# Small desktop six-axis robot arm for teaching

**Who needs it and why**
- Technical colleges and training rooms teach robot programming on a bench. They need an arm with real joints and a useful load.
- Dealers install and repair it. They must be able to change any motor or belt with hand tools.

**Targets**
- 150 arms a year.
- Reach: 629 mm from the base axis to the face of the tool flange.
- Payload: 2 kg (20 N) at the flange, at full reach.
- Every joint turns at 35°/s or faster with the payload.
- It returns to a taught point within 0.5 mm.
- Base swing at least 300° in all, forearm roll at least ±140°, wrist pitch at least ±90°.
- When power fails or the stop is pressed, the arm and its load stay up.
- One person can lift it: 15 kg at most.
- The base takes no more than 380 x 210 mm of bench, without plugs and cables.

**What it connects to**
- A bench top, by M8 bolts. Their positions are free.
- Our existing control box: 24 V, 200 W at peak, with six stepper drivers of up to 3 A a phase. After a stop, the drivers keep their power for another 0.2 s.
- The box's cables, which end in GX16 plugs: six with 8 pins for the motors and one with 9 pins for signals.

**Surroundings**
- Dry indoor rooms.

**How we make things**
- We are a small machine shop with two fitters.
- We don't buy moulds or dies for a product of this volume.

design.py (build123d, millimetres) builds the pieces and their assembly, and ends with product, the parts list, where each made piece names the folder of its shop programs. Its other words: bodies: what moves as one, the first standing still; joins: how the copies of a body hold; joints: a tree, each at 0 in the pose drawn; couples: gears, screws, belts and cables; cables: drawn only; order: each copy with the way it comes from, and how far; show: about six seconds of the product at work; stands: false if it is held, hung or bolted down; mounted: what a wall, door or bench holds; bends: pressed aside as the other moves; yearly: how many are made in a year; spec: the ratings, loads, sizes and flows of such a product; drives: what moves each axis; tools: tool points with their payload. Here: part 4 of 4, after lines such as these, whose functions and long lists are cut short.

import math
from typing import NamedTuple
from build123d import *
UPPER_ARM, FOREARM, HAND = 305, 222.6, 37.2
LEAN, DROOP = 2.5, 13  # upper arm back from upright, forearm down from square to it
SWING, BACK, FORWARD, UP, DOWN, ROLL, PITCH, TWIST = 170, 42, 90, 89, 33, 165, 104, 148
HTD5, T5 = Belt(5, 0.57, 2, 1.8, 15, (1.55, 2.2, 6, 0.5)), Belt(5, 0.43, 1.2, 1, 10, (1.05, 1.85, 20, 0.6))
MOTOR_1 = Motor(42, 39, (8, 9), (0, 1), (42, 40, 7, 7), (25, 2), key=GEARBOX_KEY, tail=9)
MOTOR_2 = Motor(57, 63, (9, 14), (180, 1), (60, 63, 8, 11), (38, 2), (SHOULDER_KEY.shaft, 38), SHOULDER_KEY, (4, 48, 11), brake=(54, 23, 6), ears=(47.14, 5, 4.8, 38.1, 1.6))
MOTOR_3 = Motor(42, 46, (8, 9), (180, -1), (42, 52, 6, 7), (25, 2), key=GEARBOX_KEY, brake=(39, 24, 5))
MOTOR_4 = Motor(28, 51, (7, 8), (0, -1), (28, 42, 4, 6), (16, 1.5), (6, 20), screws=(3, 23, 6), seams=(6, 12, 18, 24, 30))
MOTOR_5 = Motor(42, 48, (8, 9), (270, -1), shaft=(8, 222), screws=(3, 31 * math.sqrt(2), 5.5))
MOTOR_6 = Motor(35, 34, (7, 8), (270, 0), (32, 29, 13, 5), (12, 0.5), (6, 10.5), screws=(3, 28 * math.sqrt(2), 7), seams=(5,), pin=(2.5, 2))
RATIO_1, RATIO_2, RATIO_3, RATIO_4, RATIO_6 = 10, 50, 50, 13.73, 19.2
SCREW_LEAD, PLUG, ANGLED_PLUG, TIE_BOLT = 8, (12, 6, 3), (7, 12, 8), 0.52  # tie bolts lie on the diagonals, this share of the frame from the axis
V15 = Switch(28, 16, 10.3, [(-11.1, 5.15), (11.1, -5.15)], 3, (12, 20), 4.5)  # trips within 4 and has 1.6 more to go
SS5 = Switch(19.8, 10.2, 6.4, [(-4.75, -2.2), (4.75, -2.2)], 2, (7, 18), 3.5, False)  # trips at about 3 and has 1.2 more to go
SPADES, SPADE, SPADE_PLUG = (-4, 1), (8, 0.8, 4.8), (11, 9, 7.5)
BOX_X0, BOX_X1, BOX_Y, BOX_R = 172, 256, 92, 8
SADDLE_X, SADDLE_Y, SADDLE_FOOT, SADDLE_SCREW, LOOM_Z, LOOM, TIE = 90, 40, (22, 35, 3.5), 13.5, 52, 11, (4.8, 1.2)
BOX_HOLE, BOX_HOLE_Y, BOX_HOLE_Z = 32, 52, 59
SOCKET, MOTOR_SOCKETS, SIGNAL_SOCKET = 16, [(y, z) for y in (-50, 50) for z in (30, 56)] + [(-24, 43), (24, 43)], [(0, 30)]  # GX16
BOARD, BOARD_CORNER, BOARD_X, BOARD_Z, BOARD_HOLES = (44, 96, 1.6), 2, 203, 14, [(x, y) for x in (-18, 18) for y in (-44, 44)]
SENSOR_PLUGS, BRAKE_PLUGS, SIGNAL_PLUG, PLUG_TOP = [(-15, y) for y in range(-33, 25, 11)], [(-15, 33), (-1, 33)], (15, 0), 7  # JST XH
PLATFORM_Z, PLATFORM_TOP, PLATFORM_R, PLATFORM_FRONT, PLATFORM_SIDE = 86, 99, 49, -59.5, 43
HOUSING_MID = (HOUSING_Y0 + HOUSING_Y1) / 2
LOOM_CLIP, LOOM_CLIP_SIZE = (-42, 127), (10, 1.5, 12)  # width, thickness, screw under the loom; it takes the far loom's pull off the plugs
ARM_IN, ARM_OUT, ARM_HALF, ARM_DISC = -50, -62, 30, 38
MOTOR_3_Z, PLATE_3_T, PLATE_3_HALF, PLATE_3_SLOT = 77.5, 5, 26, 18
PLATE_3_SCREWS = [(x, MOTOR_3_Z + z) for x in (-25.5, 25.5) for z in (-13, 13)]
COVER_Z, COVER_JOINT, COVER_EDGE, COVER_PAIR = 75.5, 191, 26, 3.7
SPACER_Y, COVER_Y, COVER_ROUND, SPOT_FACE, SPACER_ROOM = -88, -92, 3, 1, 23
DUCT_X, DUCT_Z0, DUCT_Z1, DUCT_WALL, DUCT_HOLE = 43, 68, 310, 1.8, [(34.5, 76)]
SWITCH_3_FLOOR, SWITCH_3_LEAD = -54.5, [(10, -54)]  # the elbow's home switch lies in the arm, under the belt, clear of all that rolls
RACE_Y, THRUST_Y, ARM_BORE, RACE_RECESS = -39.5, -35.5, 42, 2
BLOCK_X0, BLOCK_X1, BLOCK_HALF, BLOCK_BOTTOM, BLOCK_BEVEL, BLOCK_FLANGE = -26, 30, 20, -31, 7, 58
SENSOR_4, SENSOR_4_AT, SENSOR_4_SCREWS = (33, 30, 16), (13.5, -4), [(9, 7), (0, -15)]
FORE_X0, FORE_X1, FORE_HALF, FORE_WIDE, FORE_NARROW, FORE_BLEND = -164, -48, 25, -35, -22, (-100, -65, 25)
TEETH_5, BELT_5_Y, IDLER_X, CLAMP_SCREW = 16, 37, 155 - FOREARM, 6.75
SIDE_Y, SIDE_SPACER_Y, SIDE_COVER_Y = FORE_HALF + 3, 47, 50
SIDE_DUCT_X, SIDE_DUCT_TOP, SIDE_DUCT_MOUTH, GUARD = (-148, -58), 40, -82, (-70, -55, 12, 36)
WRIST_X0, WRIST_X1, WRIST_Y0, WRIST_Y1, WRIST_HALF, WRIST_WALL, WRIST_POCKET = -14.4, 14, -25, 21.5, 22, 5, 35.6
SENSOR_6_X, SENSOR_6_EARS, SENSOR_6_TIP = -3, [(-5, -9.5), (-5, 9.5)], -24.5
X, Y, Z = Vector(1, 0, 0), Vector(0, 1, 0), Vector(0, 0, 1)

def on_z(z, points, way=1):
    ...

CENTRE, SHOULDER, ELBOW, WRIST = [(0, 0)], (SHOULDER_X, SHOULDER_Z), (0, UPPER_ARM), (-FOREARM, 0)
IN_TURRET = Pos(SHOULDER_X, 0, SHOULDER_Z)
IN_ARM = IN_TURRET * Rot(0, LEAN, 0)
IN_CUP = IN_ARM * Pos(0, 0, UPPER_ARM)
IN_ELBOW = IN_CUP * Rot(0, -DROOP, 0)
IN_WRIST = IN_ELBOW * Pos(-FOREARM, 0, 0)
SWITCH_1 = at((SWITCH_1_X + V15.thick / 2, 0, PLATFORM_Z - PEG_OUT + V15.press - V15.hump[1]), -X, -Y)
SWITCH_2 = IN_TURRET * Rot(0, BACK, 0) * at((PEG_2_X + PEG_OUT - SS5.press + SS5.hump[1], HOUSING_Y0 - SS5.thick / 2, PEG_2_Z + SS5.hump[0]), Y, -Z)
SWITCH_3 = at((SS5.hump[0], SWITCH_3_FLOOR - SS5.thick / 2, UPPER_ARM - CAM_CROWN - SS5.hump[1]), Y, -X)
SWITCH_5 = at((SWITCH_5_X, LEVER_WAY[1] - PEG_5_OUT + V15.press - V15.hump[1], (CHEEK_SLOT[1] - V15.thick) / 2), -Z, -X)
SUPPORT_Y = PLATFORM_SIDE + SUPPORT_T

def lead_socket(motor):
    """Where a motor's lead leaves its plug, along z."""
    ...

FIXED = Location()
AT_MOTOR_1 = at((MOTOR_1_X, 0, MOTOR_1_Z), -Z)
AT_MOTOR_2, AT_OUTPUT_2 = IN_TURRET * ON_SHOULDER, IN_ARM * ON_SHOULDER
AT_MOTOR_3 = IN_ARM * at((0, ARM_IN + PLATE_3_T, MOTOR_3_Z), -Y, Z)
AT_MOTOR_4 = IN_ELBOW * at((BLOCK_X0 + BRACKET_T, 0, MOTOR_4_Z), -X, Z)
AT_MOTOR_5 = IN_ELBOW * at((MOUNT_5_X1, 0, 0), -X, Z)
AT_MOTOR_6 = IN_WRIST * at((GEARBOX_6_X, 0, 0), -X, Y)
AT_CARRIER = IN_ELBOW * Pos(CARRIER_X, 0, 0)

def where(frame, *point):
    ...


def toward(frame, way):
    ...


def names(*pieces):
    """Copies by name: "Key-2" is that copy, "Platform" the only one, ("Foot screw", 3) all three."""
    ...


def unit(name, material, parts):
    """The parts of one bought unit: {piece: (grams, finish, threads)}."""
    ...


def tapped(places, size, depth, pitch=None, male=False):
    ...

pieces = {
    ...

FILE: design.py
    **unit("photoelectric fork sensor 24 V NPN", "PBT", {"Tool sensor": (4, "black plastic")}),
    **unit("panel socket GX16, 8 pins, 5 A", "zinc", {"Motor socket": (9, "nickel", tapped(on_z(0, CENTRE), SOCKET, 9, 1, True))}),
    **unit("panel socket GX16, 9 pins, 4 A", "zinc", {"Signal socket": (9, "nickel", tapped(on_z(0, CENTRE), SOCKET, 9, 1, True))}),
    **unit("P-clip for an 11 mm cable", "PA6", {"Loom clip": (1.2, "black plastic")}),
    **unit("cable tie 4.8 x 100", "PA6", {"Cable tie": (0.6, "black plastic")}),
    **unit("open rubber grommet for a 32 mm hole in a 3 mm wall", "rubber", {"Grommet": (2, "black rubber")}),
    **unit("lock nut M16x1", "brass", {"Socket nut": (2.5, "nickel", tapped(on_z(3, CENTRE), SOCKET, 3, 1))}),
}
for springy in ("Switch lever", "Shoulder switch lever", "Elbow switch lever", "Cable tie"):
    pieces[springy]["flexible"] = True

UNIT_1 = ["Motor 1 stator", "Motor 1 encoder", "Gearbox 1 flange", "Gearbox 1 ring", "Gearbox 1 cap"]
STEPPER_2 = ["Motor 2 stator", "Motor 2 front bell", "Motor 2 rear bell", "Motor 2 encoder", "Motor 2 brake"]
UNIT_2 = [*STEPPER_2, "Gearbox 2 flange", "Gearbox 2 ring", "Gearbox 2 cap"]
UNIT_3 = ["Motor 3 stator", "Motor 3 encoder", "Motor 3 brake", "Gearbox 3 flange", "Gearbox 3 ring", "Gearbox 3 cap"]
UNIT_4 = ["Motor 4 stator", "Motor 4 encoder", "Gearbox 4 case"]
UNIT_5 = ["Motor 5 stator", "Motor 5 front bell", "Motor 5 rear bell", "Motor 5 encoder"]
UNIT_6 = ["Motor 6 stator", "Motor 6 encoder", "Gearbox 6 case"]
WASHERS_3, STAY_WASHERS = names(("Slot washer", 8))[4:], names(("Slot washer", 12))[8:]
bodies = {
    "base": names("Base plate", "Turret housing"),
    "turret": names("Base spindle", ("Base bearing cone", 2), "Base shim", "Base pulley", ("Pulley screw", 4), "Dowel-3", "Platform", ("Platform screw", 3), "Home peg-1", "Stop pin-1",
                    "Shoulder housing", ("Foot screw", 3), ("Toe screw", 2), "Clip screw", ("Shoulder bearing cup", 2), "Motor 2 mount", ("Mount screw", 4), ("Gearbox 2 screw", 4),
                    "Motor 2 support", ("Support screw", 3), "Support clamp screw", "Loom clip", "Loom clip screw", *UNIT_2, ("Adapter screw", 4), ("Motor 2 screw", 4),
                    "Shoulder switch", "Shoulder switch lever", ("Shoulder switch screw", 2)),
    "upper arm": names("Upper arm", "Shoulder spindle", ("Shoulder bearing cone", 2), "Shoulder shim", "Gearbox 2 output", ("Boss screw", 8), "Tension ring", ("Ring screw", 4),
                       "Home peg-2", "Stop pin-2", "Motor 3 plate", *WASHERS_3, ("Plate 3 screw", 4), ("Gearbox 3 screw", 4), *UNIT_3, "Elbow belt", "Pinion stay", "Stay bearing inner",
                       *STAY_WASHERS, ("Stay screw", 4), "Lower spacer", "Upper spacer", "Arm cover", ("Cover screw", 16), "Elbow switch", "Elbow switch lever",
                       ("Elbow switch screw", 2), "Elbow cup", ("Cup screw", 4), "Elbow bearing cup", "Elbow thrust cage"),
    "elbow": names("Elbow block", "Elbow spindle", "Elbow bearing cone", "Elbow shim", "Elbow thrust washer", "Elbow retainer", ("Retainer screw", 4), "Elbow shaft", ("Key", 2),
                   "Elbow pulley", "Elbow pulley set screw", ("Block screw", 3), ("Block flange screw", 2), ("Roll needle bearing", 2), ("Thrust cage", 2), "Roll sensor",
                   ("Roll sensor screw", 2), "Motor 4 bracket", ("Bracket spacer", 4), ("Bracket screw", 4), ("Gearbox 4 screw", 3), *UNIT_4, "Roll belt", "Roll guard", ("Guard screw", 2)),
    "forearm": names("Forearm housing", "Roll shaft", "Roll hub", "Hub set screw", ("Thrust washer", 2), "Motor 5 mount", ("Roll set screw", 4), "Roll vane", ("Vane screw", 2),
                     ("Motor 5 screw", 4), *UNIT_5, ("Small bearing outer", 2), ("Guide rod", 2), ("Rod set screw", 2), "Tension block", ("Tension block screw", 2), "Draw screw",
                     "Idler post", "Idler post screw", "Wrist belt", "Side plate", "Side spacer", "Side cover", ("Side screw", 6), ("Side front screw", 6), "Bearing arm",
                     ("Bearing arm screw", 6), "Home switch-2", "Switch lever-2", "Switch plug-2", ("Pitch switch screw", 2), "Wrist bearing cup", "Thrust cage-3"),
    "wrist": names("Wrist housing", "Wrist bearing cone", "Thrust washer-3", "Wrist cap", "Wrist cap screw", ("Preload screw", 6), "Wrist key", "Wrist pulley", "Wrist pulley set screw",
                   "Small bearing inner-2", ("Gearbox 6 screw", 4), *UNIT_6, "Tool sensor", ("Tool sensor screw", 2)),
    "flange": names("Tool flange", "Tool set screw", "Tool flag", "Flag screw", "Gearbox 6 output"),
    "output 1": names("Gearbox 1 output", "Pinion 1", "Pinion 1 set screw"),
    "output 3": names("Gearbox 3 output", "Pinion 3", "Pinion 3 washer", "Pinion 3 screw", "Stay bearing outer"),
    "output 4": names("Gearbox 4 output", "Pinion 4", "Pinion 4 set screw"),
    "carrier": names("Carrier", ("Linear bearing", 4), "Lead nut", ("Nut screw", 4), "Belt clamp", ("Belt clamp screw", 4), "Home peg-3"),
    "lead screw": names("Lead screw", "Small bearing inner-1"),
    "idler": names("Idler"),
    **{f"rotor {k}": names(f"Motor {k} rotor") for k in (1, 2, 3, 4, 6)},
}

PRESSED = [("Base bearing cup-1", "Turret housing"), ("Base bearing cup-2", "Turret housing"), ("Base bearing cone-1", "Base spindle"),
           ("Shoulder bearing cup-1", "Shoulder housing"), ("Shoulder bearing cup-2", "Shoulder housing"), ("Shoulder bearing cone-1", "Shoulder spindle"),
           ("Elbow bearing cup", "Elbow cup"), ("Elbow shaft", "Elbow spindle"), ("Stay bearing outer", "Pinion 3"), ("Wrist bearing cup", "Bearing arm"),
           ("Wrist bearing cone", "Wrist housing"), ("Roll needle bearing-1", "Elbow block"), ("Roll needle bearing-2", "Elbow block"),
           ("Dowel-1", "Turret housing"), ("Dowel-2", "Turret housing"), ("Dowel-3", "Base spindle"),  # m6 in H7, drawn at their nominal size
           ("Stop pin-1", "Platform"), ("Stop pin-2", "Upper arm"),
           ("Small bearing inner-1", "Lead screw"), ("Small bearing inner-2", "Wrist housing"),  # push fits that come apart by hand
           *[(insert, "Connector box") for insert in names(("Box insert", 4), ("Lid insert", 6))]]  # knurled and melted in
# Retaining compound; the two ball bearings set while their shafts hold them in line.
BONDED = [("Small bearing outer-1", "Forearm housing"), ("Small bearing outer-2", "Side cover"), *[(bearing, "Carrier") for bearing in names(("Linear bearing", 4))]]
LOCKED = [(copy, piece) for screws, piece in [
    (("Preload screw", 6), "Wrist cap"), ("Home peg-1", "Platform"), ("Home peg-2", "Upper arm"), ("Home peg-3", "Carrier"), ("Pinion 1 set screw", "Pinion 1"),
    ("Elbow pulley set screw", "Elbow pulley"), ("Pinion 4 set screw", "Pinion 4"), ("Wrist pulley set screw", "Wrist pulley"), ("Hub set screw", "Roll hub"),
    (("Roll set screw", 2), "Forearm housing"), ("Roll set screw-3", "Motor 5 mount"), ("Roll set screw-4", "Motor 5 mount"), (("Rod set screw", 2), "Forearm housing"),
    ("Tool set screw", "Tool flange"), ("Pinion 3 screw", "Gearbox 3 output")] for copy in names(screws)]


def hinge(name, on, moves, frame, way, limits=None):
    return {"name": name, "type": "hinge", "on": on, "moves": moves, "at": where(frame, 0, 0, 0), "axis": toward(frame, way), **({"range": limits} if limits else {})}


CARRIER_RATE = TEETH_5 * T5.pitch / 360  # mm a degree of pitch
joints = [
    hinge("base", "base", "turret", Pos(0, 0, PLATFORM_Z), Z, [-SWING, SWING]),
    hinge("shoulder", "turret", "upper arm", IN_ARM * Pos(0, HOUSING_MID, 0), Y, [-FORWARD - LEAN, BACK - LEAN]),
    hinge("elbow", "upper arm", "elbow", IN_ELBOW * Pos(0, RACE_Y, 0), Y, [DROOP - DOWN, DROOP + UP]),
    hinge("roll", "elbow", "forearm", IN_ELBOW, X, [-ROLL, ROLL]),
    hinge("pitch", "forearm", "wrist", IN_WRIST, Y, [-PITCH, PITCH]),
    hinge("twist", "wrist", "flange", AT_MOTOR_6, Z, [-TWIST, TWIST]),
    hinge("output 1", "base", "output 1", AT_MOTOR_1, -Z),
    hinge("rotor 1", "base", "rotor 1", AT_MOTOR_1, -Z),
    hinge("rotor 2", "turret", "rotor 2", AT_MOTOR_2, -Z),
    hinge("output 3", "upper arm", "output 3", AT_MOTOR_3, -Z),
    hinge("rotor 3", "upper arm", "rotor 3", AT_MOTOR_3, -Z),
    hinge("output 4", "elbow", "output 4", AT_MOTOR_4, -Z),
    hinge("rotor 4", "elbow", "rotor 4", AT_MOTOR_4, -Z),
    hinge("idler", "forearm", "idler", IN_ELBOW * Pos(IDLER_X, BELT_5_Y, 0), Y),
    {"name": "carrier", "type": "slide", "on": "forearm", "moves": "carrier", "at": where(AT_CARRIER, 0, 0, 0), "axis": toward(IN_ELBOW, X), "range": [-PITCH * CARRIER_RATE, PITCH * CARRIER_RATE]},
    hinge("lead screw", "forearm", "lead screw", AT_MOTOR_5, -Z),
    hinge("rotor 6", "wrist", "rotor 6", AT_MOTOR_6, Z),
]


def geared(motor, drive, ratio):
    return {"follows": f"rotor {motor}", "drive": drive, "ratio": ratio, "between": names(f"Motor {motor} rotor", f"Gearbox {motor} output"), "unit": True}


couples = [
    {"follows": "output 1", "drive": "base", "between": names("Pinion 1", "Base pulley"), "belt": "Base belt-1"},
    geared(1, "output 1", RATIO_1),
    geared(2, "shoulder", RATIO_2),
    {"follows": "output 3", "drive": "elbow", "between": names("Pinion 3", "Elbow pulley"), "belt": "Elbow belt-1"},
    geared(3, "output 3", RATIO_3),
    {"follows": "output 4", "drive": "roll", "between": names("Pinion 4", "Roll hub"), "belt": "Roll belt-1"},
    geared(4, "output 4", RATIO_4),
    {"follows": "idler", "drive": "pitch", "between": names("Idler", "Wrist pulley"), "belt": "Wrist belt-1"},
    # The carrier is no wheel: it is clamped to the belt's upper run, and the belt turns the wrist pulley
    {"follows": "carrier", "drive": "pitch", "ratio": CARRIER_RATE, "between": names("Carrier", "Wrist pulley"), "belt": "Wrist belt-1"},
    {"follows": "lead screw", "drive": "carrier", "ratio": -360 / SCREW_LEAD, "between": names("Lead screw", "Lead nut"), "unit": True},
    geared(6, "twist", RATIO_6),
]


def put(frame, way, travel, *pieces):
    return {"put": [piece for name in pieces for piece in ([name] if name[0] == "@" else names(name))], "from": toward(frame, way), "travel": travel}


def first(*pieces):
    return {"put": names(*pieces)}


def aside(name, *steps):
    return {"group": name, "steps": list(steps)}


def belt_on(name):
    return {"put": names(name), "in_place": "wound"}


def round_the_corner(copy, frame, *moves):
    return {"put": names(copy), "path": [toward(frame, move) for move in moves]}


ARM, FORE = IN_ARM, IN_ELBOW
order = [
    first("Turret housing"), put(FIXED, -Z, 50, "Base bearing cup-1"), put(FIXED, Z, 40, "Base bearing cup-2"),
    aside("base spindle", first("Base spindle"), put(FIXED, Z, 70, "Base bearing cone-1"), put(FIXED, -Z, 30, "Base pulley"), put(FIXED, -Z, 40, ("Pulley screw", 4)), put(FIXED, Z, 20, "Dowel-3")),
    put(FIXED, -Z, 90, "@base spindle"), put(FIXED, Z, 40, "Base bearing cone-2"), put(FIXED, Z, 20, "Base shim"),
    put(FIXED, X, 60, "Home switch-1", "Switch lever-1", "Switch plug-1"), put(FIXED, X, 40, ("Switch screw", 2)),
    aside("turret", first("Platform"), put(FIXED, Z, 30, "Shoulder housing"), put(FIXED, -Z, 40, ("Foot screw", 3), "Home peg-1", "Stop pin-1"), put(FIXED, -X, 60, ("Toe screw", 2)),
          put(FIXED, -Y, 40, "Shoulder bearing cup-1"), put(FIXED, Y, 90, "Shoulder bearing cup-2"), put(FIXED, Y, 80, "Clip screw")),
    put(FIXED, Z, 30, "@turret"), put(FIXED, Z, 140, ("Platform screw", 3)),
    aside("drive 1", first(*UNIT_1, "Motor 1 rotor", "Gearbox 1 output"), put(FIXED, -Z, 30, "Motor 1 plate"), put(FIXED, -Z, 30, ("Gearbox 1 screw", 4)),
          put(FIXED, -Z, 30, "Pinion 1"), put(FIXED, Y, 50, "Pinion 1 set screw")),
    put(FIXED, Z, 40, "@drive 1"), put(FIXED, Z, 120, ("Slot washer", 4)), belt_on("Base belt"), put(FIXED, Z, 120, ("Plate 1 screw", 4)),
    put(FIXED, -Z, 20, ("Dowel", 2)), put(FIXED, -Z, 30, "Base plate"), put(FIXED, -Z, 40, ("Deck screw", 4), "Deck front screw"),
    put(FIXED, Z, 30, ("Saddle", 2)), put(FIXED, Z, 50, ("Saddle screw", 4)),
    aside("upper arm", first("Upper arm"), put(ARM, -Y, 60, "Shoulder spindle"), put(ARM, -Y, 30, ("Boss screw", 8)), put(ARM, X, 20, "Home peg-2"), put(ARM, Y, 50, "Stop pin-2"),
          put(ARM, Y, 50, "Shoulder bearing cone-1"),
          aside("elbow cup", first("Elbow cup"), put(ARM, -Y, 25, "Elbow bearing cup"), put(ARM, -Y, 25, "Elbow bearing cone")), put(ARM, Y, 20, "@elbow cup"), put(ARM, -Y, 30, ("Cup screw", 4))),
    put(ARM, -Y, 60, "@upper arm"), put(ARM, Y, 90, "Shoulder bearing cone-2"), put(ARM, Y, 80, "Shoulder shim"), put(ARM, Y, 80, "Tension ring"), put(ARM, Y, 80, ("Ring screw", 4)),
    put(FIXED, -Y, 40, "Shoulder switch", "Shoulder switch lever"), put(FIXED, -Y, 40, ("Shoulder switch screw", 2)),
    # Gearbox 2 goes in without its motor and square flange, so that a straight driver reaches the mount's screws.
    aside("gearbox 2", first("Gearbox 2 ring", "Gearbox 2 cap", "Gearbox 2 output"), put(FIXED, -Y, 50, "Motor 2 mount"), put(FIXED, -Y, 50, ("Gearbox 2 screw", 4))),
    put(FIXED, Y, 100, "@gearbox 2"), put(FIXED, Y, 90, ("Mount screw", 4)),
    put(FIXED, Y, 30, "Motor 2 support"), put(FIXED, Y, 40, ("Support screw", 3)), put(FIXED, -X, 70, "Support clamp screw"), put(FIXED, Y, 20, "Loom clip"), put(FIXED, Y, 30, "Loom clip screw"),
    put(FIXED, Y, 20, "Gearbox 2 flange"), put(FIXED, Y, 30, ("Adapter screw", 4)), put(FIXED, Y, 30, *STEPPER_2, "Motor 2 rotor"), put(FIXED, Y, 110, ("Motor 2 screw", 4)),
    aside("drive 3", first(*UNIT_3, "Motor 3 rotor", "Gearbox 3 output"), put(ARM, -Y, 30, "Motor 3 plate"), put(ARM, -Y, 30, ("Gearbox 3 screw", 4))),
    put(ARM, Y, 40, "@drive 3"), *[round_the_corner(copy, ARM, Y * 5, X * math.copysign(30, x)) for copy, (x, _) in zip(WASHERS_3, PLATE_3_SCREWS)], put(ARM, Y, 140, "Plate 3 screw-1"),
    # The pinion takes its bearing under the press, with the washer shut in behind it; its screw goes in through the bearing's bore.
    aside("pinion 3", first("Pinion 3"), put(ARM, -Y, 20, "Pinion 3 washer"), put(ARM, -Y, 20, "Stay bearing outer", "Stay bearing inner")),
    put(ARM, -Y, 40, "@pinion 3"), put(ARM, -Y, 35, "Pinion 3 screw"),
    aside("elbow", first("Elbow block"), put(FORE, -X, 35, "Roll needle bearing-1"), put(FORE, X, 35, "Roll needle bearing-2"),
          aside("elbow spindle", first("Elbow spindle"), aside("elbow shaft", first("Elbow shaft"), put(FORE, Z, 10, "Key-2")), put(FORE, Y, 70, "@elbow shaft")),
          put(FORE, -Y, 20, "@elbow spindle"), put(FORE, -Y, 80, ("Block screw", 3)), put(FORE, Y, 60, ("Block flange screw", 2)), put(FORE, -Y, 70, "Elbow thrust cage", "Elbow thrust washer"),
          put(FORE, -Z, 20, ("Bracket spacer", 4)), put(FORE, -Z, 20, "Motor 4 bracket"), put(FORE, -Z, 50, ("Bracket screw", 4)),
          put(FORE, X, 70, *UNIT_4, "Motor 4 rotor", "Gearbox 4 output"), put(FORE, -X, 30, "Gearbox 4 screw-1"), put(FORE, -X, 30, "Pinion 4"), put(FORE, Y, 30, "Pinion 4 set screw"),
          put(FORE, -X, 30, "Gearbox 4 screw-2", "Gearbox 4 screw-3"), put(FORE, Y, 20, "Roll sensor"), put(FORE, Y, 30, ("Roll sensor screw", 2))),
    put(FORE, Y, 80, "@elbow"), put(FORE, -Y, 45, "Elbow shim"), put(FORE, -Y, 45, "Elbow retainer"), put(FORE, -Y, 45, ("Retainer screw", 4)), put(FORE, Z, 40, "Key-1"),
    put(ARM, -Y, 40, "Elbow switch", "Elbow switch lever"), put(ARM, -Y, 40, ("Elbow switch screw", 2)),
    put(FORE, -Y, 35, "Elbow pulley"), put(FORE, -X, 40, "Elbow pulley set screw"), belt_on("Elbow belt"),
    # The stay is drawn back and tightened first; motor 3 follows it in its own slots, and is tightened where it comes to stand.
    put(ARM, -Y, 30, "Pinion stay"), put(ARM, -Y, 30, *STAY_WASHERS), put(ARM, -Y, 40, ("Stay screw", 4)), put(ARM, Y, 140, *names(("Plate 3 screw", 4))[1:]),
    aside("forearm", first("Forearm housing"), put(FORE, -X, 15, "Small bearing outer-1", "Small bearing inner-1"),
          aside("carrier", first("Carrier"), put(FORE, X, 20, ("Linear bearing", 2)), put(FORE, -X, 20, "Linear bearing-3", "Linear bearing-4"), put(FORE, X, 20, "Lead nut"), put(FORE, X, 20, ("Nut screw", 4)),
                put(FORE, -Y, 15, "Home peg-3")),
          put(FORE, Y, 60, "@carrier"), put(FORE, -X, 110, ("Guide rod", 2)), put(FORE, Z, 20, "Rod set screw-1"), put(FORE, -Z, 20, "Rod set screw-2"),
          put(FORE, Y, 20, "Tension block"), put(FORE, Y, 25, ("Tension block screw", 2)), put(FORE, X, 25, "Draw screw"),
          put(FORE, X, 35, "Roll shaft"), put(FORE, Z, 25, ("Roll set screw", 2)), put(FORE, X, 110, "Roll hub"), put(FORE, Z, 25, "Hub set screw"),
          put(FORE, X, 95, "Thrust cage-1", "Thrust washer-1")),
    # Gearbox 4 stands at the top of its slots until the roll hub is in the belt; a driver reaches its three screws from the front, past the pinion.
    belt_on("Roll belt"), put(FORE, -X, 115, "@forearm"), put(FORE, X, 50, "Thrust cage-2", "Thrust washer-2"),
    put(FORE, -Z, 60, "Roll guard"), put(FORE, Y, 30, ("Guard screw", 2)),
    aside("drive 5", first(*UNIT_5, "Lead screw"), put(FORE, -X, 235, "Motor 5 mount"), put(FORE, -X, 40, ("Motor 5 screw", 4)),
          put(FORE, -X, 20, "Roll vane"), put(FORE, -X, 20, ("Vane screw", 2))),
    put(FORE, X, 250, "@drive 5"), put(FORE, Z, 25, "Roll set screw-3"), put(FORE, Y, 30, "Roll set screw-4"),  # the screw winds into its nut on the way
    aside("wrist", first("Bearing arm"), put(FORE, Y, 25, "Wrist bearing cup"),
          aside("drive 6", first("Wrist housing"), put(FORE, -Y, 25, "Wrist bearing cone"), put(FORE, X, 60, *UNIT_6, "Motor 6 rotor", "Gearbox 6 output"), put(FORE, -X, 35, ("Gearbox 6 screw", 4)),
                aside("flange", first("Tool flange"), put(FORE, X, 15, "Tool flag"), put(FORE, X, 15, "Flag screw")),
                put(FORE, -X, 20, "@flange"), put(FORE, -Z, 25, "Tool set screw"), put(FORE, Z, 20, "Tool sensor"), put(FORE, Z, 25, ("Tool sensor screw", 2))),
          put(FORE, Y, 30, "@drive 6"), put(FORE, -Y, 15, "Thrust cage-3", "Thrust washer-3"), put(FORE, -Y, 20, "Wrist cap"), put(FORE, -Y, 30, "Wrist cap screw", ("Preload screw", 6))),
    put(FORE, -Y, 120, "@wrist"), put(FORE, -Y, 30, ("Bearing arm screw", 6)),
    put(FORE, -Y, 40, "Home switch-2", "Switch lever-2", "Switch plug-2"), put(FORE, -Z, 40, ("Pitch switch screw", 2)),
    put(FORE, Y, 45, "Side plate"), put(FORE, Z, 40, "Wrist key"), put(FORE, Y, 45, "Wrist pulley"), put(FORE, -X, 40, "Wrist pulley set screw"),
    aside("idler", first("Idler post"), put(FORE, -Y, 20, "Idler")), put(FORE, Y, 30, "@idler"), put(FORE, Y, 30, "Idler post screw"),
    belt_on("Wrist belt"), put(FORE, Y, 30, "Belt clamp"), put(FORE, Z, 30, ("Belt clamp screw", 4)), put(FORE, Y, 40, "Side spacer"),
    aside("side cover", first("Side cover"), put(FORE, Y, 15, "Small bearing outer-2", "Small bearing inner-2")), put(FORE, Y, 25, "@side cover"),
    put(FORE, Y, 40, ("Side screw", 6), ("Side front screw", 6)),
    put(ARM, -Y, 40, "Lower spacer"), put(ARM, -Y, 40, "Upper spacer"), put(ARM, -Y, 20, "Arm cover"), put(ARM, -Y, 45, ("Cover screw", 16)),
    put(FIXED, Z, 20, ("Board spacer", 4)), put(FIXED, Z, 20, "Junction board"), put(FIXED, Z, 25, ("Board screw", 4)),
    aside("box", first("Connector box"), put(FIXED, -Z, 15, ("Box insert", 4)), put(FIXED, Z, 15, ("Lid insert", 6)), put(FIXED, X, 25, ("Motor socket", 6), "Signal socket"),
          *[round_the_corner(nut, FIXED, X * -25, Z * -70) for nut in names(("Socket nut", 7))], put(FIXED, -X, 15, ("Grommet", 2))),
    put(FIXED, Z, 40, "@box"), put(FIXED, -Z, 25, ("Box screw", 4)), {"put": names(("Cable tie", 2)), "in_place": "tied"},
    put(FIXED, Z, 15, "Box lid"), put(FIXED, Z, 20, ("Lid screw", 6)),
]

# Supply: 24 V, 8.5 A from the control box, which holds the six step drivers, the 5 V encoder rail and the latching stop button.
# The stop button opens the brake line and halts the steps at once; its safety relay cuts the drivers' 24 V 0.2 s later, when both brakes hold.
# On the junction board a two-way TVS diode clamps each brake coil at 38 V, so that the brake closes in about 15 ms, also when the supply fails.
# Motor sockets 1 to 6 (8 pins, 5 A): two phases and the encoder's 5 V, 0 V, A and B, at 1.7, 2.8, 1.7, 0.57, 1.53 and 0.8 A a phase.
# Signal socket (9 pins, 4 A), fused at 2 A in the control box: 24 V, 0 V, the brake line and the six home inputs.
# The board gives the sensors' 24 V a fuse of 0.5 A, and the brake line (0.36 A) one of 0.75 A.
# Far loom: motors and brakes 2 and 3. Near loom: motors 4, 5 and 6 and home sensors 2 to 6. Motor 1 and switch 1 have leads of their own.
def run(body, frame, *points):
    return [(body, (frame * Pos(*point)).position) for point in points]


def plugged(body, place, motor, out=9):
    """The last two points of a lead that ends in a motor's plug."""
    return run(body, place * lead_socket(motor), (0, 0, out), (0, 0, 0))


def on_terminals(body, place, out=6):
    return run(body, place, *[(-V15.length / 2 - SPADE_PLUG[0] - step, sum(SPADES) / 2, 0) for step in (out, 0)])


def on_tags(body, place, out=6):
    return run(body, place, *[(-3, -SS5.height / 2 - 3.5 - step, 0) for step in (out, 0)])


def from_socket(y, z):
    return run("base", FIXED, *[(BOX_X1 - 13 - step, y, z) for step in (0, 8)])


def from_board(x, y):
    return run("base", Pos(BOARD_X + x, y, BOARD_Z + BOARD[2]), (0, 0, PLUG_TOP), (0, 0, PLUG_TOP + 10))


def lead(diameter, *runs, finish="black rubber"):
    spots = [spot for part in runs for spot in part]
    through = []
    for k, (body, point) in enumerate(spots):
        steps = [end - start for (_, start), (_, end) in zip(spots[max(k - 1, 0):k + 1], spots[max(k, 1):k + 2])]
        way = sum((step / step.length**2 for step in steps), Vector())
        through.append([body, [round(v, 1) for v in point], [round(v, 3) for v in way.normalized()]])
    return {"d": diameter, "finish": finish, "through": through}


def loom_start(way):
    return run("base", FIXED, (BOX_X0 + 14, way * BOX_HOLE_Y, BOX_HOLE_Z - 3), (BOX_X0, way * (BOX_HOLE_Y - 1), BOX_HOLE_Z - 3), (130, way * 44, 53),
               (SADDLE_X + 8, way * SADDLE_Y, LOOM_Z), (SADDLE_X - 8, way * SADDLE_Y, LOOM_Z))


INTO_FAR, INTO_NEAR = (run("base", FIXED, *[(BOX_X0 + step, way * BOX_HOLE_Y, BOX_HOLE_Z - 3) for step in (20, 14)]) for way in (1, -1))
ARM_DUCT, SIDE_DUCT = (DUCT_X - DUCT_WALL - 6, (ARM_OUT + SPACER_Y) / 2 - 1), (SIDE_Y + 9, FORE_HALF + 7)
FAR_FORK = run("turret", FIXED, *[(LOOM_CLIP[0] + step, SUPPORT_Y + LOOM / 2 + LOOM_CLIP_SIZE[1], LOOM_CLIP[1]) for step in (-7, 7)])
ARM_MOUTH = run("upper arm", ARM, (*ARM_DUCT, DUCT_Z0 - 14), (*ARM_DUCT, COVER_Z + 10))
ELBOW_FORK = run("upper arm", ARM, (*ARM_DUCT, DUCT_Z1 - 8), (*ARM_DUCT, DUCT_Z1 + 12))
ARCH_FOOT = run("forearm", FORE, (-62, 14, 44))
SIDE_MOUTH = run("forearm", FORE, (SIDE_DUCT_MOUTH, SIDE_DUCT[0] - 2, SIDE_DUCT[1] + 2), (SIDE_DUCT_MOUTH - 16, *SIDE_DUCT))
TO_MOTOR_3, TO_MOTOR_6 = run("upper arm", ARM, (46, 84, 28), (24, 88, 43)), run("wrist", IN_WRIST, (49, -16, 61))
ORANGE = "orange rubber"
# All that the turret carries passes inside motor 1 or over its tail shaft; the loops below that lie on the base and trail round the turret.
cables = [
    lead(LOOM, loom_start(1), run("base", FIXED, (44, 53, 48), (-5, 80, 39), (-60, 101, 30), (-116, 112, 32), (-149, 109, 52), (-160, 100, 83), (-146, 87, 112), (-115, 74, 125)),
         run("turret", FIXED, (-80, 65, 127)), FAR_FORK),
    lead(5, FAR_FORK, run("turret", FIXED, (-19, 68, 128), (-16, 83, 131), (-27, 95, 135), (-51, 99, 138)), plugged("turret", AT_MOTOR_2, MOTOR_2, 8)),
    lead(2.5, FAR_FORK, run("turret", FIXED, (-24, 68, 129), (-26, 92, 133), (-44, 122, 133), (-57, 140, 133)), run("turret", IN_TURRET, (0, 147, -MOTOR_2.brake[0] / 2)), finish=ORANGE),
    lead(6, FAR_FORK, run("turret", FIXED, (-8, 62, 131), (12, 68, 148), (14, 76, 172)), TO_MOTOR_3, run("upper arm", ARM, (5, 78, 52)), plugged("upper arm", AT_MOTOR_3, MOTOR_3, 8)),
    lead(2.5, TO_MOTOR_3, run("upper arm", ARM, (11, 85, 46), (3, 78, 50), (0, 73, MOTOR_3_Z - MOTOR_3.brake[0] / 2)), finish=ORANGE),
    lead(LOOM, loom_start(-1), run("base", FIXED, (50, -56, 55), (10, -100, 66), (-27, -135, 73), (-67, -161, 77), (-89, -180, 109), (-84, -180, 140)),
         run("turret", FIXED, (-59, -161, 164), (-32, -118, 172)), run("upper arm", ARM, (37, -85, 26)), ARM_MOUTH, ELBOW_FORK),
    lead(6, ELBOW_FORK, run("elbow", FORE, (52, -66, 46), (46, -54, 78), (18, -44, 100), (-18, -38, 100)),
         run("forearm", FORE, (-44, -28, 80), (-54, -8, 58)), ARCH_FOOT, SIDE_MOUTH,
         run("forearm", FORE, (SIDE_DUCT_X[0] + 6, *SIDE_DUCT), (-162, 40, 43), (-168, 34, 71), (-163, 11, 84), (-170, -15, 68)), TO_MOTOR_6, plugged("wrist", AT_MOTOR_6, MOTOR_6, 6)),
    lead(2.5, TO_MOTOR_6, run("wrist", IN_WRIST, (40, -11, 38), (26, -5, 29), (SENSOR_6_X + 8, 0, WRIST_HALF + 7), (SENSOR_6_X, 0, WRIST_HALF + 7))),
    lead(4, ELBOW_FORK, run("elbow", FORE, (46, -64, 34), (60, -42, 46), (86, -20, 56), (120, -14, 62)), run("forearm", FORE, (150, -14, 48), (156, -22, 20), (138, -25, 2)), plugged("forearm", AT_MOTOR_5, MOTOR_5, 12)),
    lead(3, ELBOW_FORK, run("elbow", FORE, (34, -60, 38), (10, -26, 47), (-12, 5, 42), (-24, 25, 24), (-19, 28, 4), (SENSOR_4_AT[0] - SENSOR_4[0] / 2, BLOCK_HALF + SENSOR_4[2] / 2, 0))),
    lead(4, ELBOW_FORK, run("elbow", FORE, (52, -68, 34), (76, -55, 24), (94, -47, -8), (111, -27, -37), (101, -2, -38)), plugged("elbow", AT_MOTOR_4, MOTOR_4, 10)),
    lead(3, ARCH_FOOT, run("forearm", FORE, (-57, -6, 37), (-55, -24, 27), (-58, -35, 10), (-70, -38, -4), (-86, -38, -2)), on_terminals("forearm", FORE * SWITCH_5)),
    lead(3, ELBOW_FORK, run("upper arm", IN_CUP, (47, -69, 32), (67, -56, 18), (85, -48, -31), (72, -47, -77), (37, -46, -94), (16, -38, -78), (SWITCH_3_LEAD[0][0], -46, -58), (SWITCH_3_LEAD[0][0], -54, -53)),
         on_tags("upper arm", ARM * SWITCH_3, 2)),
    lead(5, from_socket(*MOTOR_SOCKETS[0]), run("base", FIXED, (208, -49, 46), (188, -47, 62), (BOX_X0, -44, 66), (159, -30, 72), (158, -10, 84)), plugged("base", AT_MOTOR_1, MOTOR_1, 6)),
    lead(3, from_board(*SENSOR_PLUGS[0]), run("base", FIXED, (184, -42, 44), (BOX_X0, -45, 50), (130, -36, 47), (103, -24, 42), (80, 8, 46), (72, 39, 54), (60, 42, 59)), on_terminals("base", SWITCH_1)),
    lead(3, ARM_MOUTH[::-1], run("upper arm", ARM, (57, -74, 28)), run("turret", FIXED, (21, -72, 156), (25, -72, 124), (2, -59, 107)), on_tags("turret", SWITCH_2)),
    *[lead(5, from_socket(*socket), INTO_FAR) for socket in MOTOR_SOCKETS[2:4]],
    *[lead(5, from_socket(*socket), INTO_NEAR) for socket in (MOTOR_SOCKETS[1], *MOTOR_SOCKETS[4:])],
    *[lead(2.5, from_board(*plug), run("base", FIXED, (200, 0.7 * plug[1] - 0.3 * BOX_HOLE_Y, 46), (203, 0.1 * plug[1] - 0.9 * BOX_HOLE_Y, 54)), INTO_NEAR) for plug in SENSOR_PLUGS[1:]],
    *[lead(2.5, from_board(*plug), run("base", FIXED, (BOARD_X, 48, 48)), INTO_FAR, finish=ORANGE) for plug in BRAKE_PLUGS],
    lead(4, from_socket(*SIGNAL_SOCKET[0]), run("base", FIXED, (226, 0, 32)), from_board(*SIGNAL_PLUG)[:1]),
]

product = {
    "name": "Desktop six-axis robot arm",
    "yearly": 150,
    "pieces": pieces,
    "bodies": bodies,
    "joins": [[*names(*pair), "press"] for pair in PRESSED] + [[*names("Motor 2 support", "Gearbox 2 ring"), "clamp"]]
    + [[f"Cable tie-{k}", f"Saddle-{k}", "tie"] for k in (1, 2)] + [[f"Grommet-{k}", "Connector box-1", "snap"] for k in (1, 2)]
    + [[*names(*pair), "glue"] for pair in BONDED + LOCKED],
    "joints": joints,
    "couples": couples,
    "bends": [names("Switch lever-1", "Home peg-1"), names("Shoulder switch lever", "Home peg-2"), names("Elbow switch lever", "Elbow retainer"), names("Switch lever-2", "Home peg-3")],
    # Torques hold at low speed; the peak is motor torque x ratio x efficiency, or the gearbox's limit.
    # The roll and pitch drivers are set to 85 and 90 % of their motors' current, to spare their belts.
    # Stretched level with 2 kg, the shoulder needs 25.5 N m, and 3 more to reach its speed in 0.3 s; the elbow needs 7.1 and 0.5.
    # The brakes slip at 1 and 0.3 N m at their motors, 50 and 15 N m at the joints: twice the load, and no more than the peaks.
    # At rated torque the steel-cord belts pull 272 N (base), 550 (elbow), 117 (roll) and 157 (pitch); their teeth in mesh bear about 330, 660, 120 and 190 N.
    # The controller stops the elbow at 33 degrees down; further down, the side cover would meet the upper arm past 125 degrees of roll.
    "drives": [
        {"joint": "base", "by": names("Motor 1 stator", "Motor 1 rotor"), "rated": 13, "peak": 14.5, "speed": 60},
        {"joint": "shoulder", "by": names("Motor 2 stator", "Motor 2 rotor"), "rated": 30, "peak": 50, "speed": 40, "brake": True},
        {"joint": "elbow", "by": names("Motor 3 stator", "Motor 3 rotor"), "rated": 10.5, "peak": 17, "speed": 45, "brake": True},
        {"joint": "roll", "by": names("Motor 4 stator", "Motor 4 rotor"), "rated": 2.6, "peak": 2.6, "speed": 60},
        {"joint": "pitch", "by": names("Motor 5 stator", "Lead screw"), "rated": 2, "peak": 2.3, "speed": 60},
        {"joint": "twist", "by": names("Motor 6 stator", "Motor 6 rotor"), "rated": 1.7, "peak": 1.9, "speed": 100},
    ],
    "tools": [{"on": "Tool flange-1", "at": where(IN_WRIST, -HAND, 0, 0), "payload_kg": 2}],
    "cables": cables,
    "order": order,
    "show": [
        {"move": {"base": 45, "shoulder": -45, "elbow": 5, "pitch": -40}, "seconds": 1.4},
        {"move": {"shoulder": -15, "elbow": 20, "twist": 90}, "seconds": 0.9},
        {"move": {"base": -50, "roll": 60, "pitch": 65}, "seconds": 1.6},
        {"move": {"shoulder": -50, "elbow": 10, "roll": 0, "pitch": -40, "twist": -70}, "seconds": 1.5},
        {"move": {"base": 0, "shoulder": 0, "elbow": 0, "pitch": 0, "twist": 0}, "seconds": 1.4},
    ],
    "stands": False,
    "mounted": ["Base plate-1"],
    "spec": {"grams": 12340, "volts": 24, "watts": 200, "loads": [{"on": "Tool flange-1", "newtons": 20, "way": [0, 0, -1]}]},
}
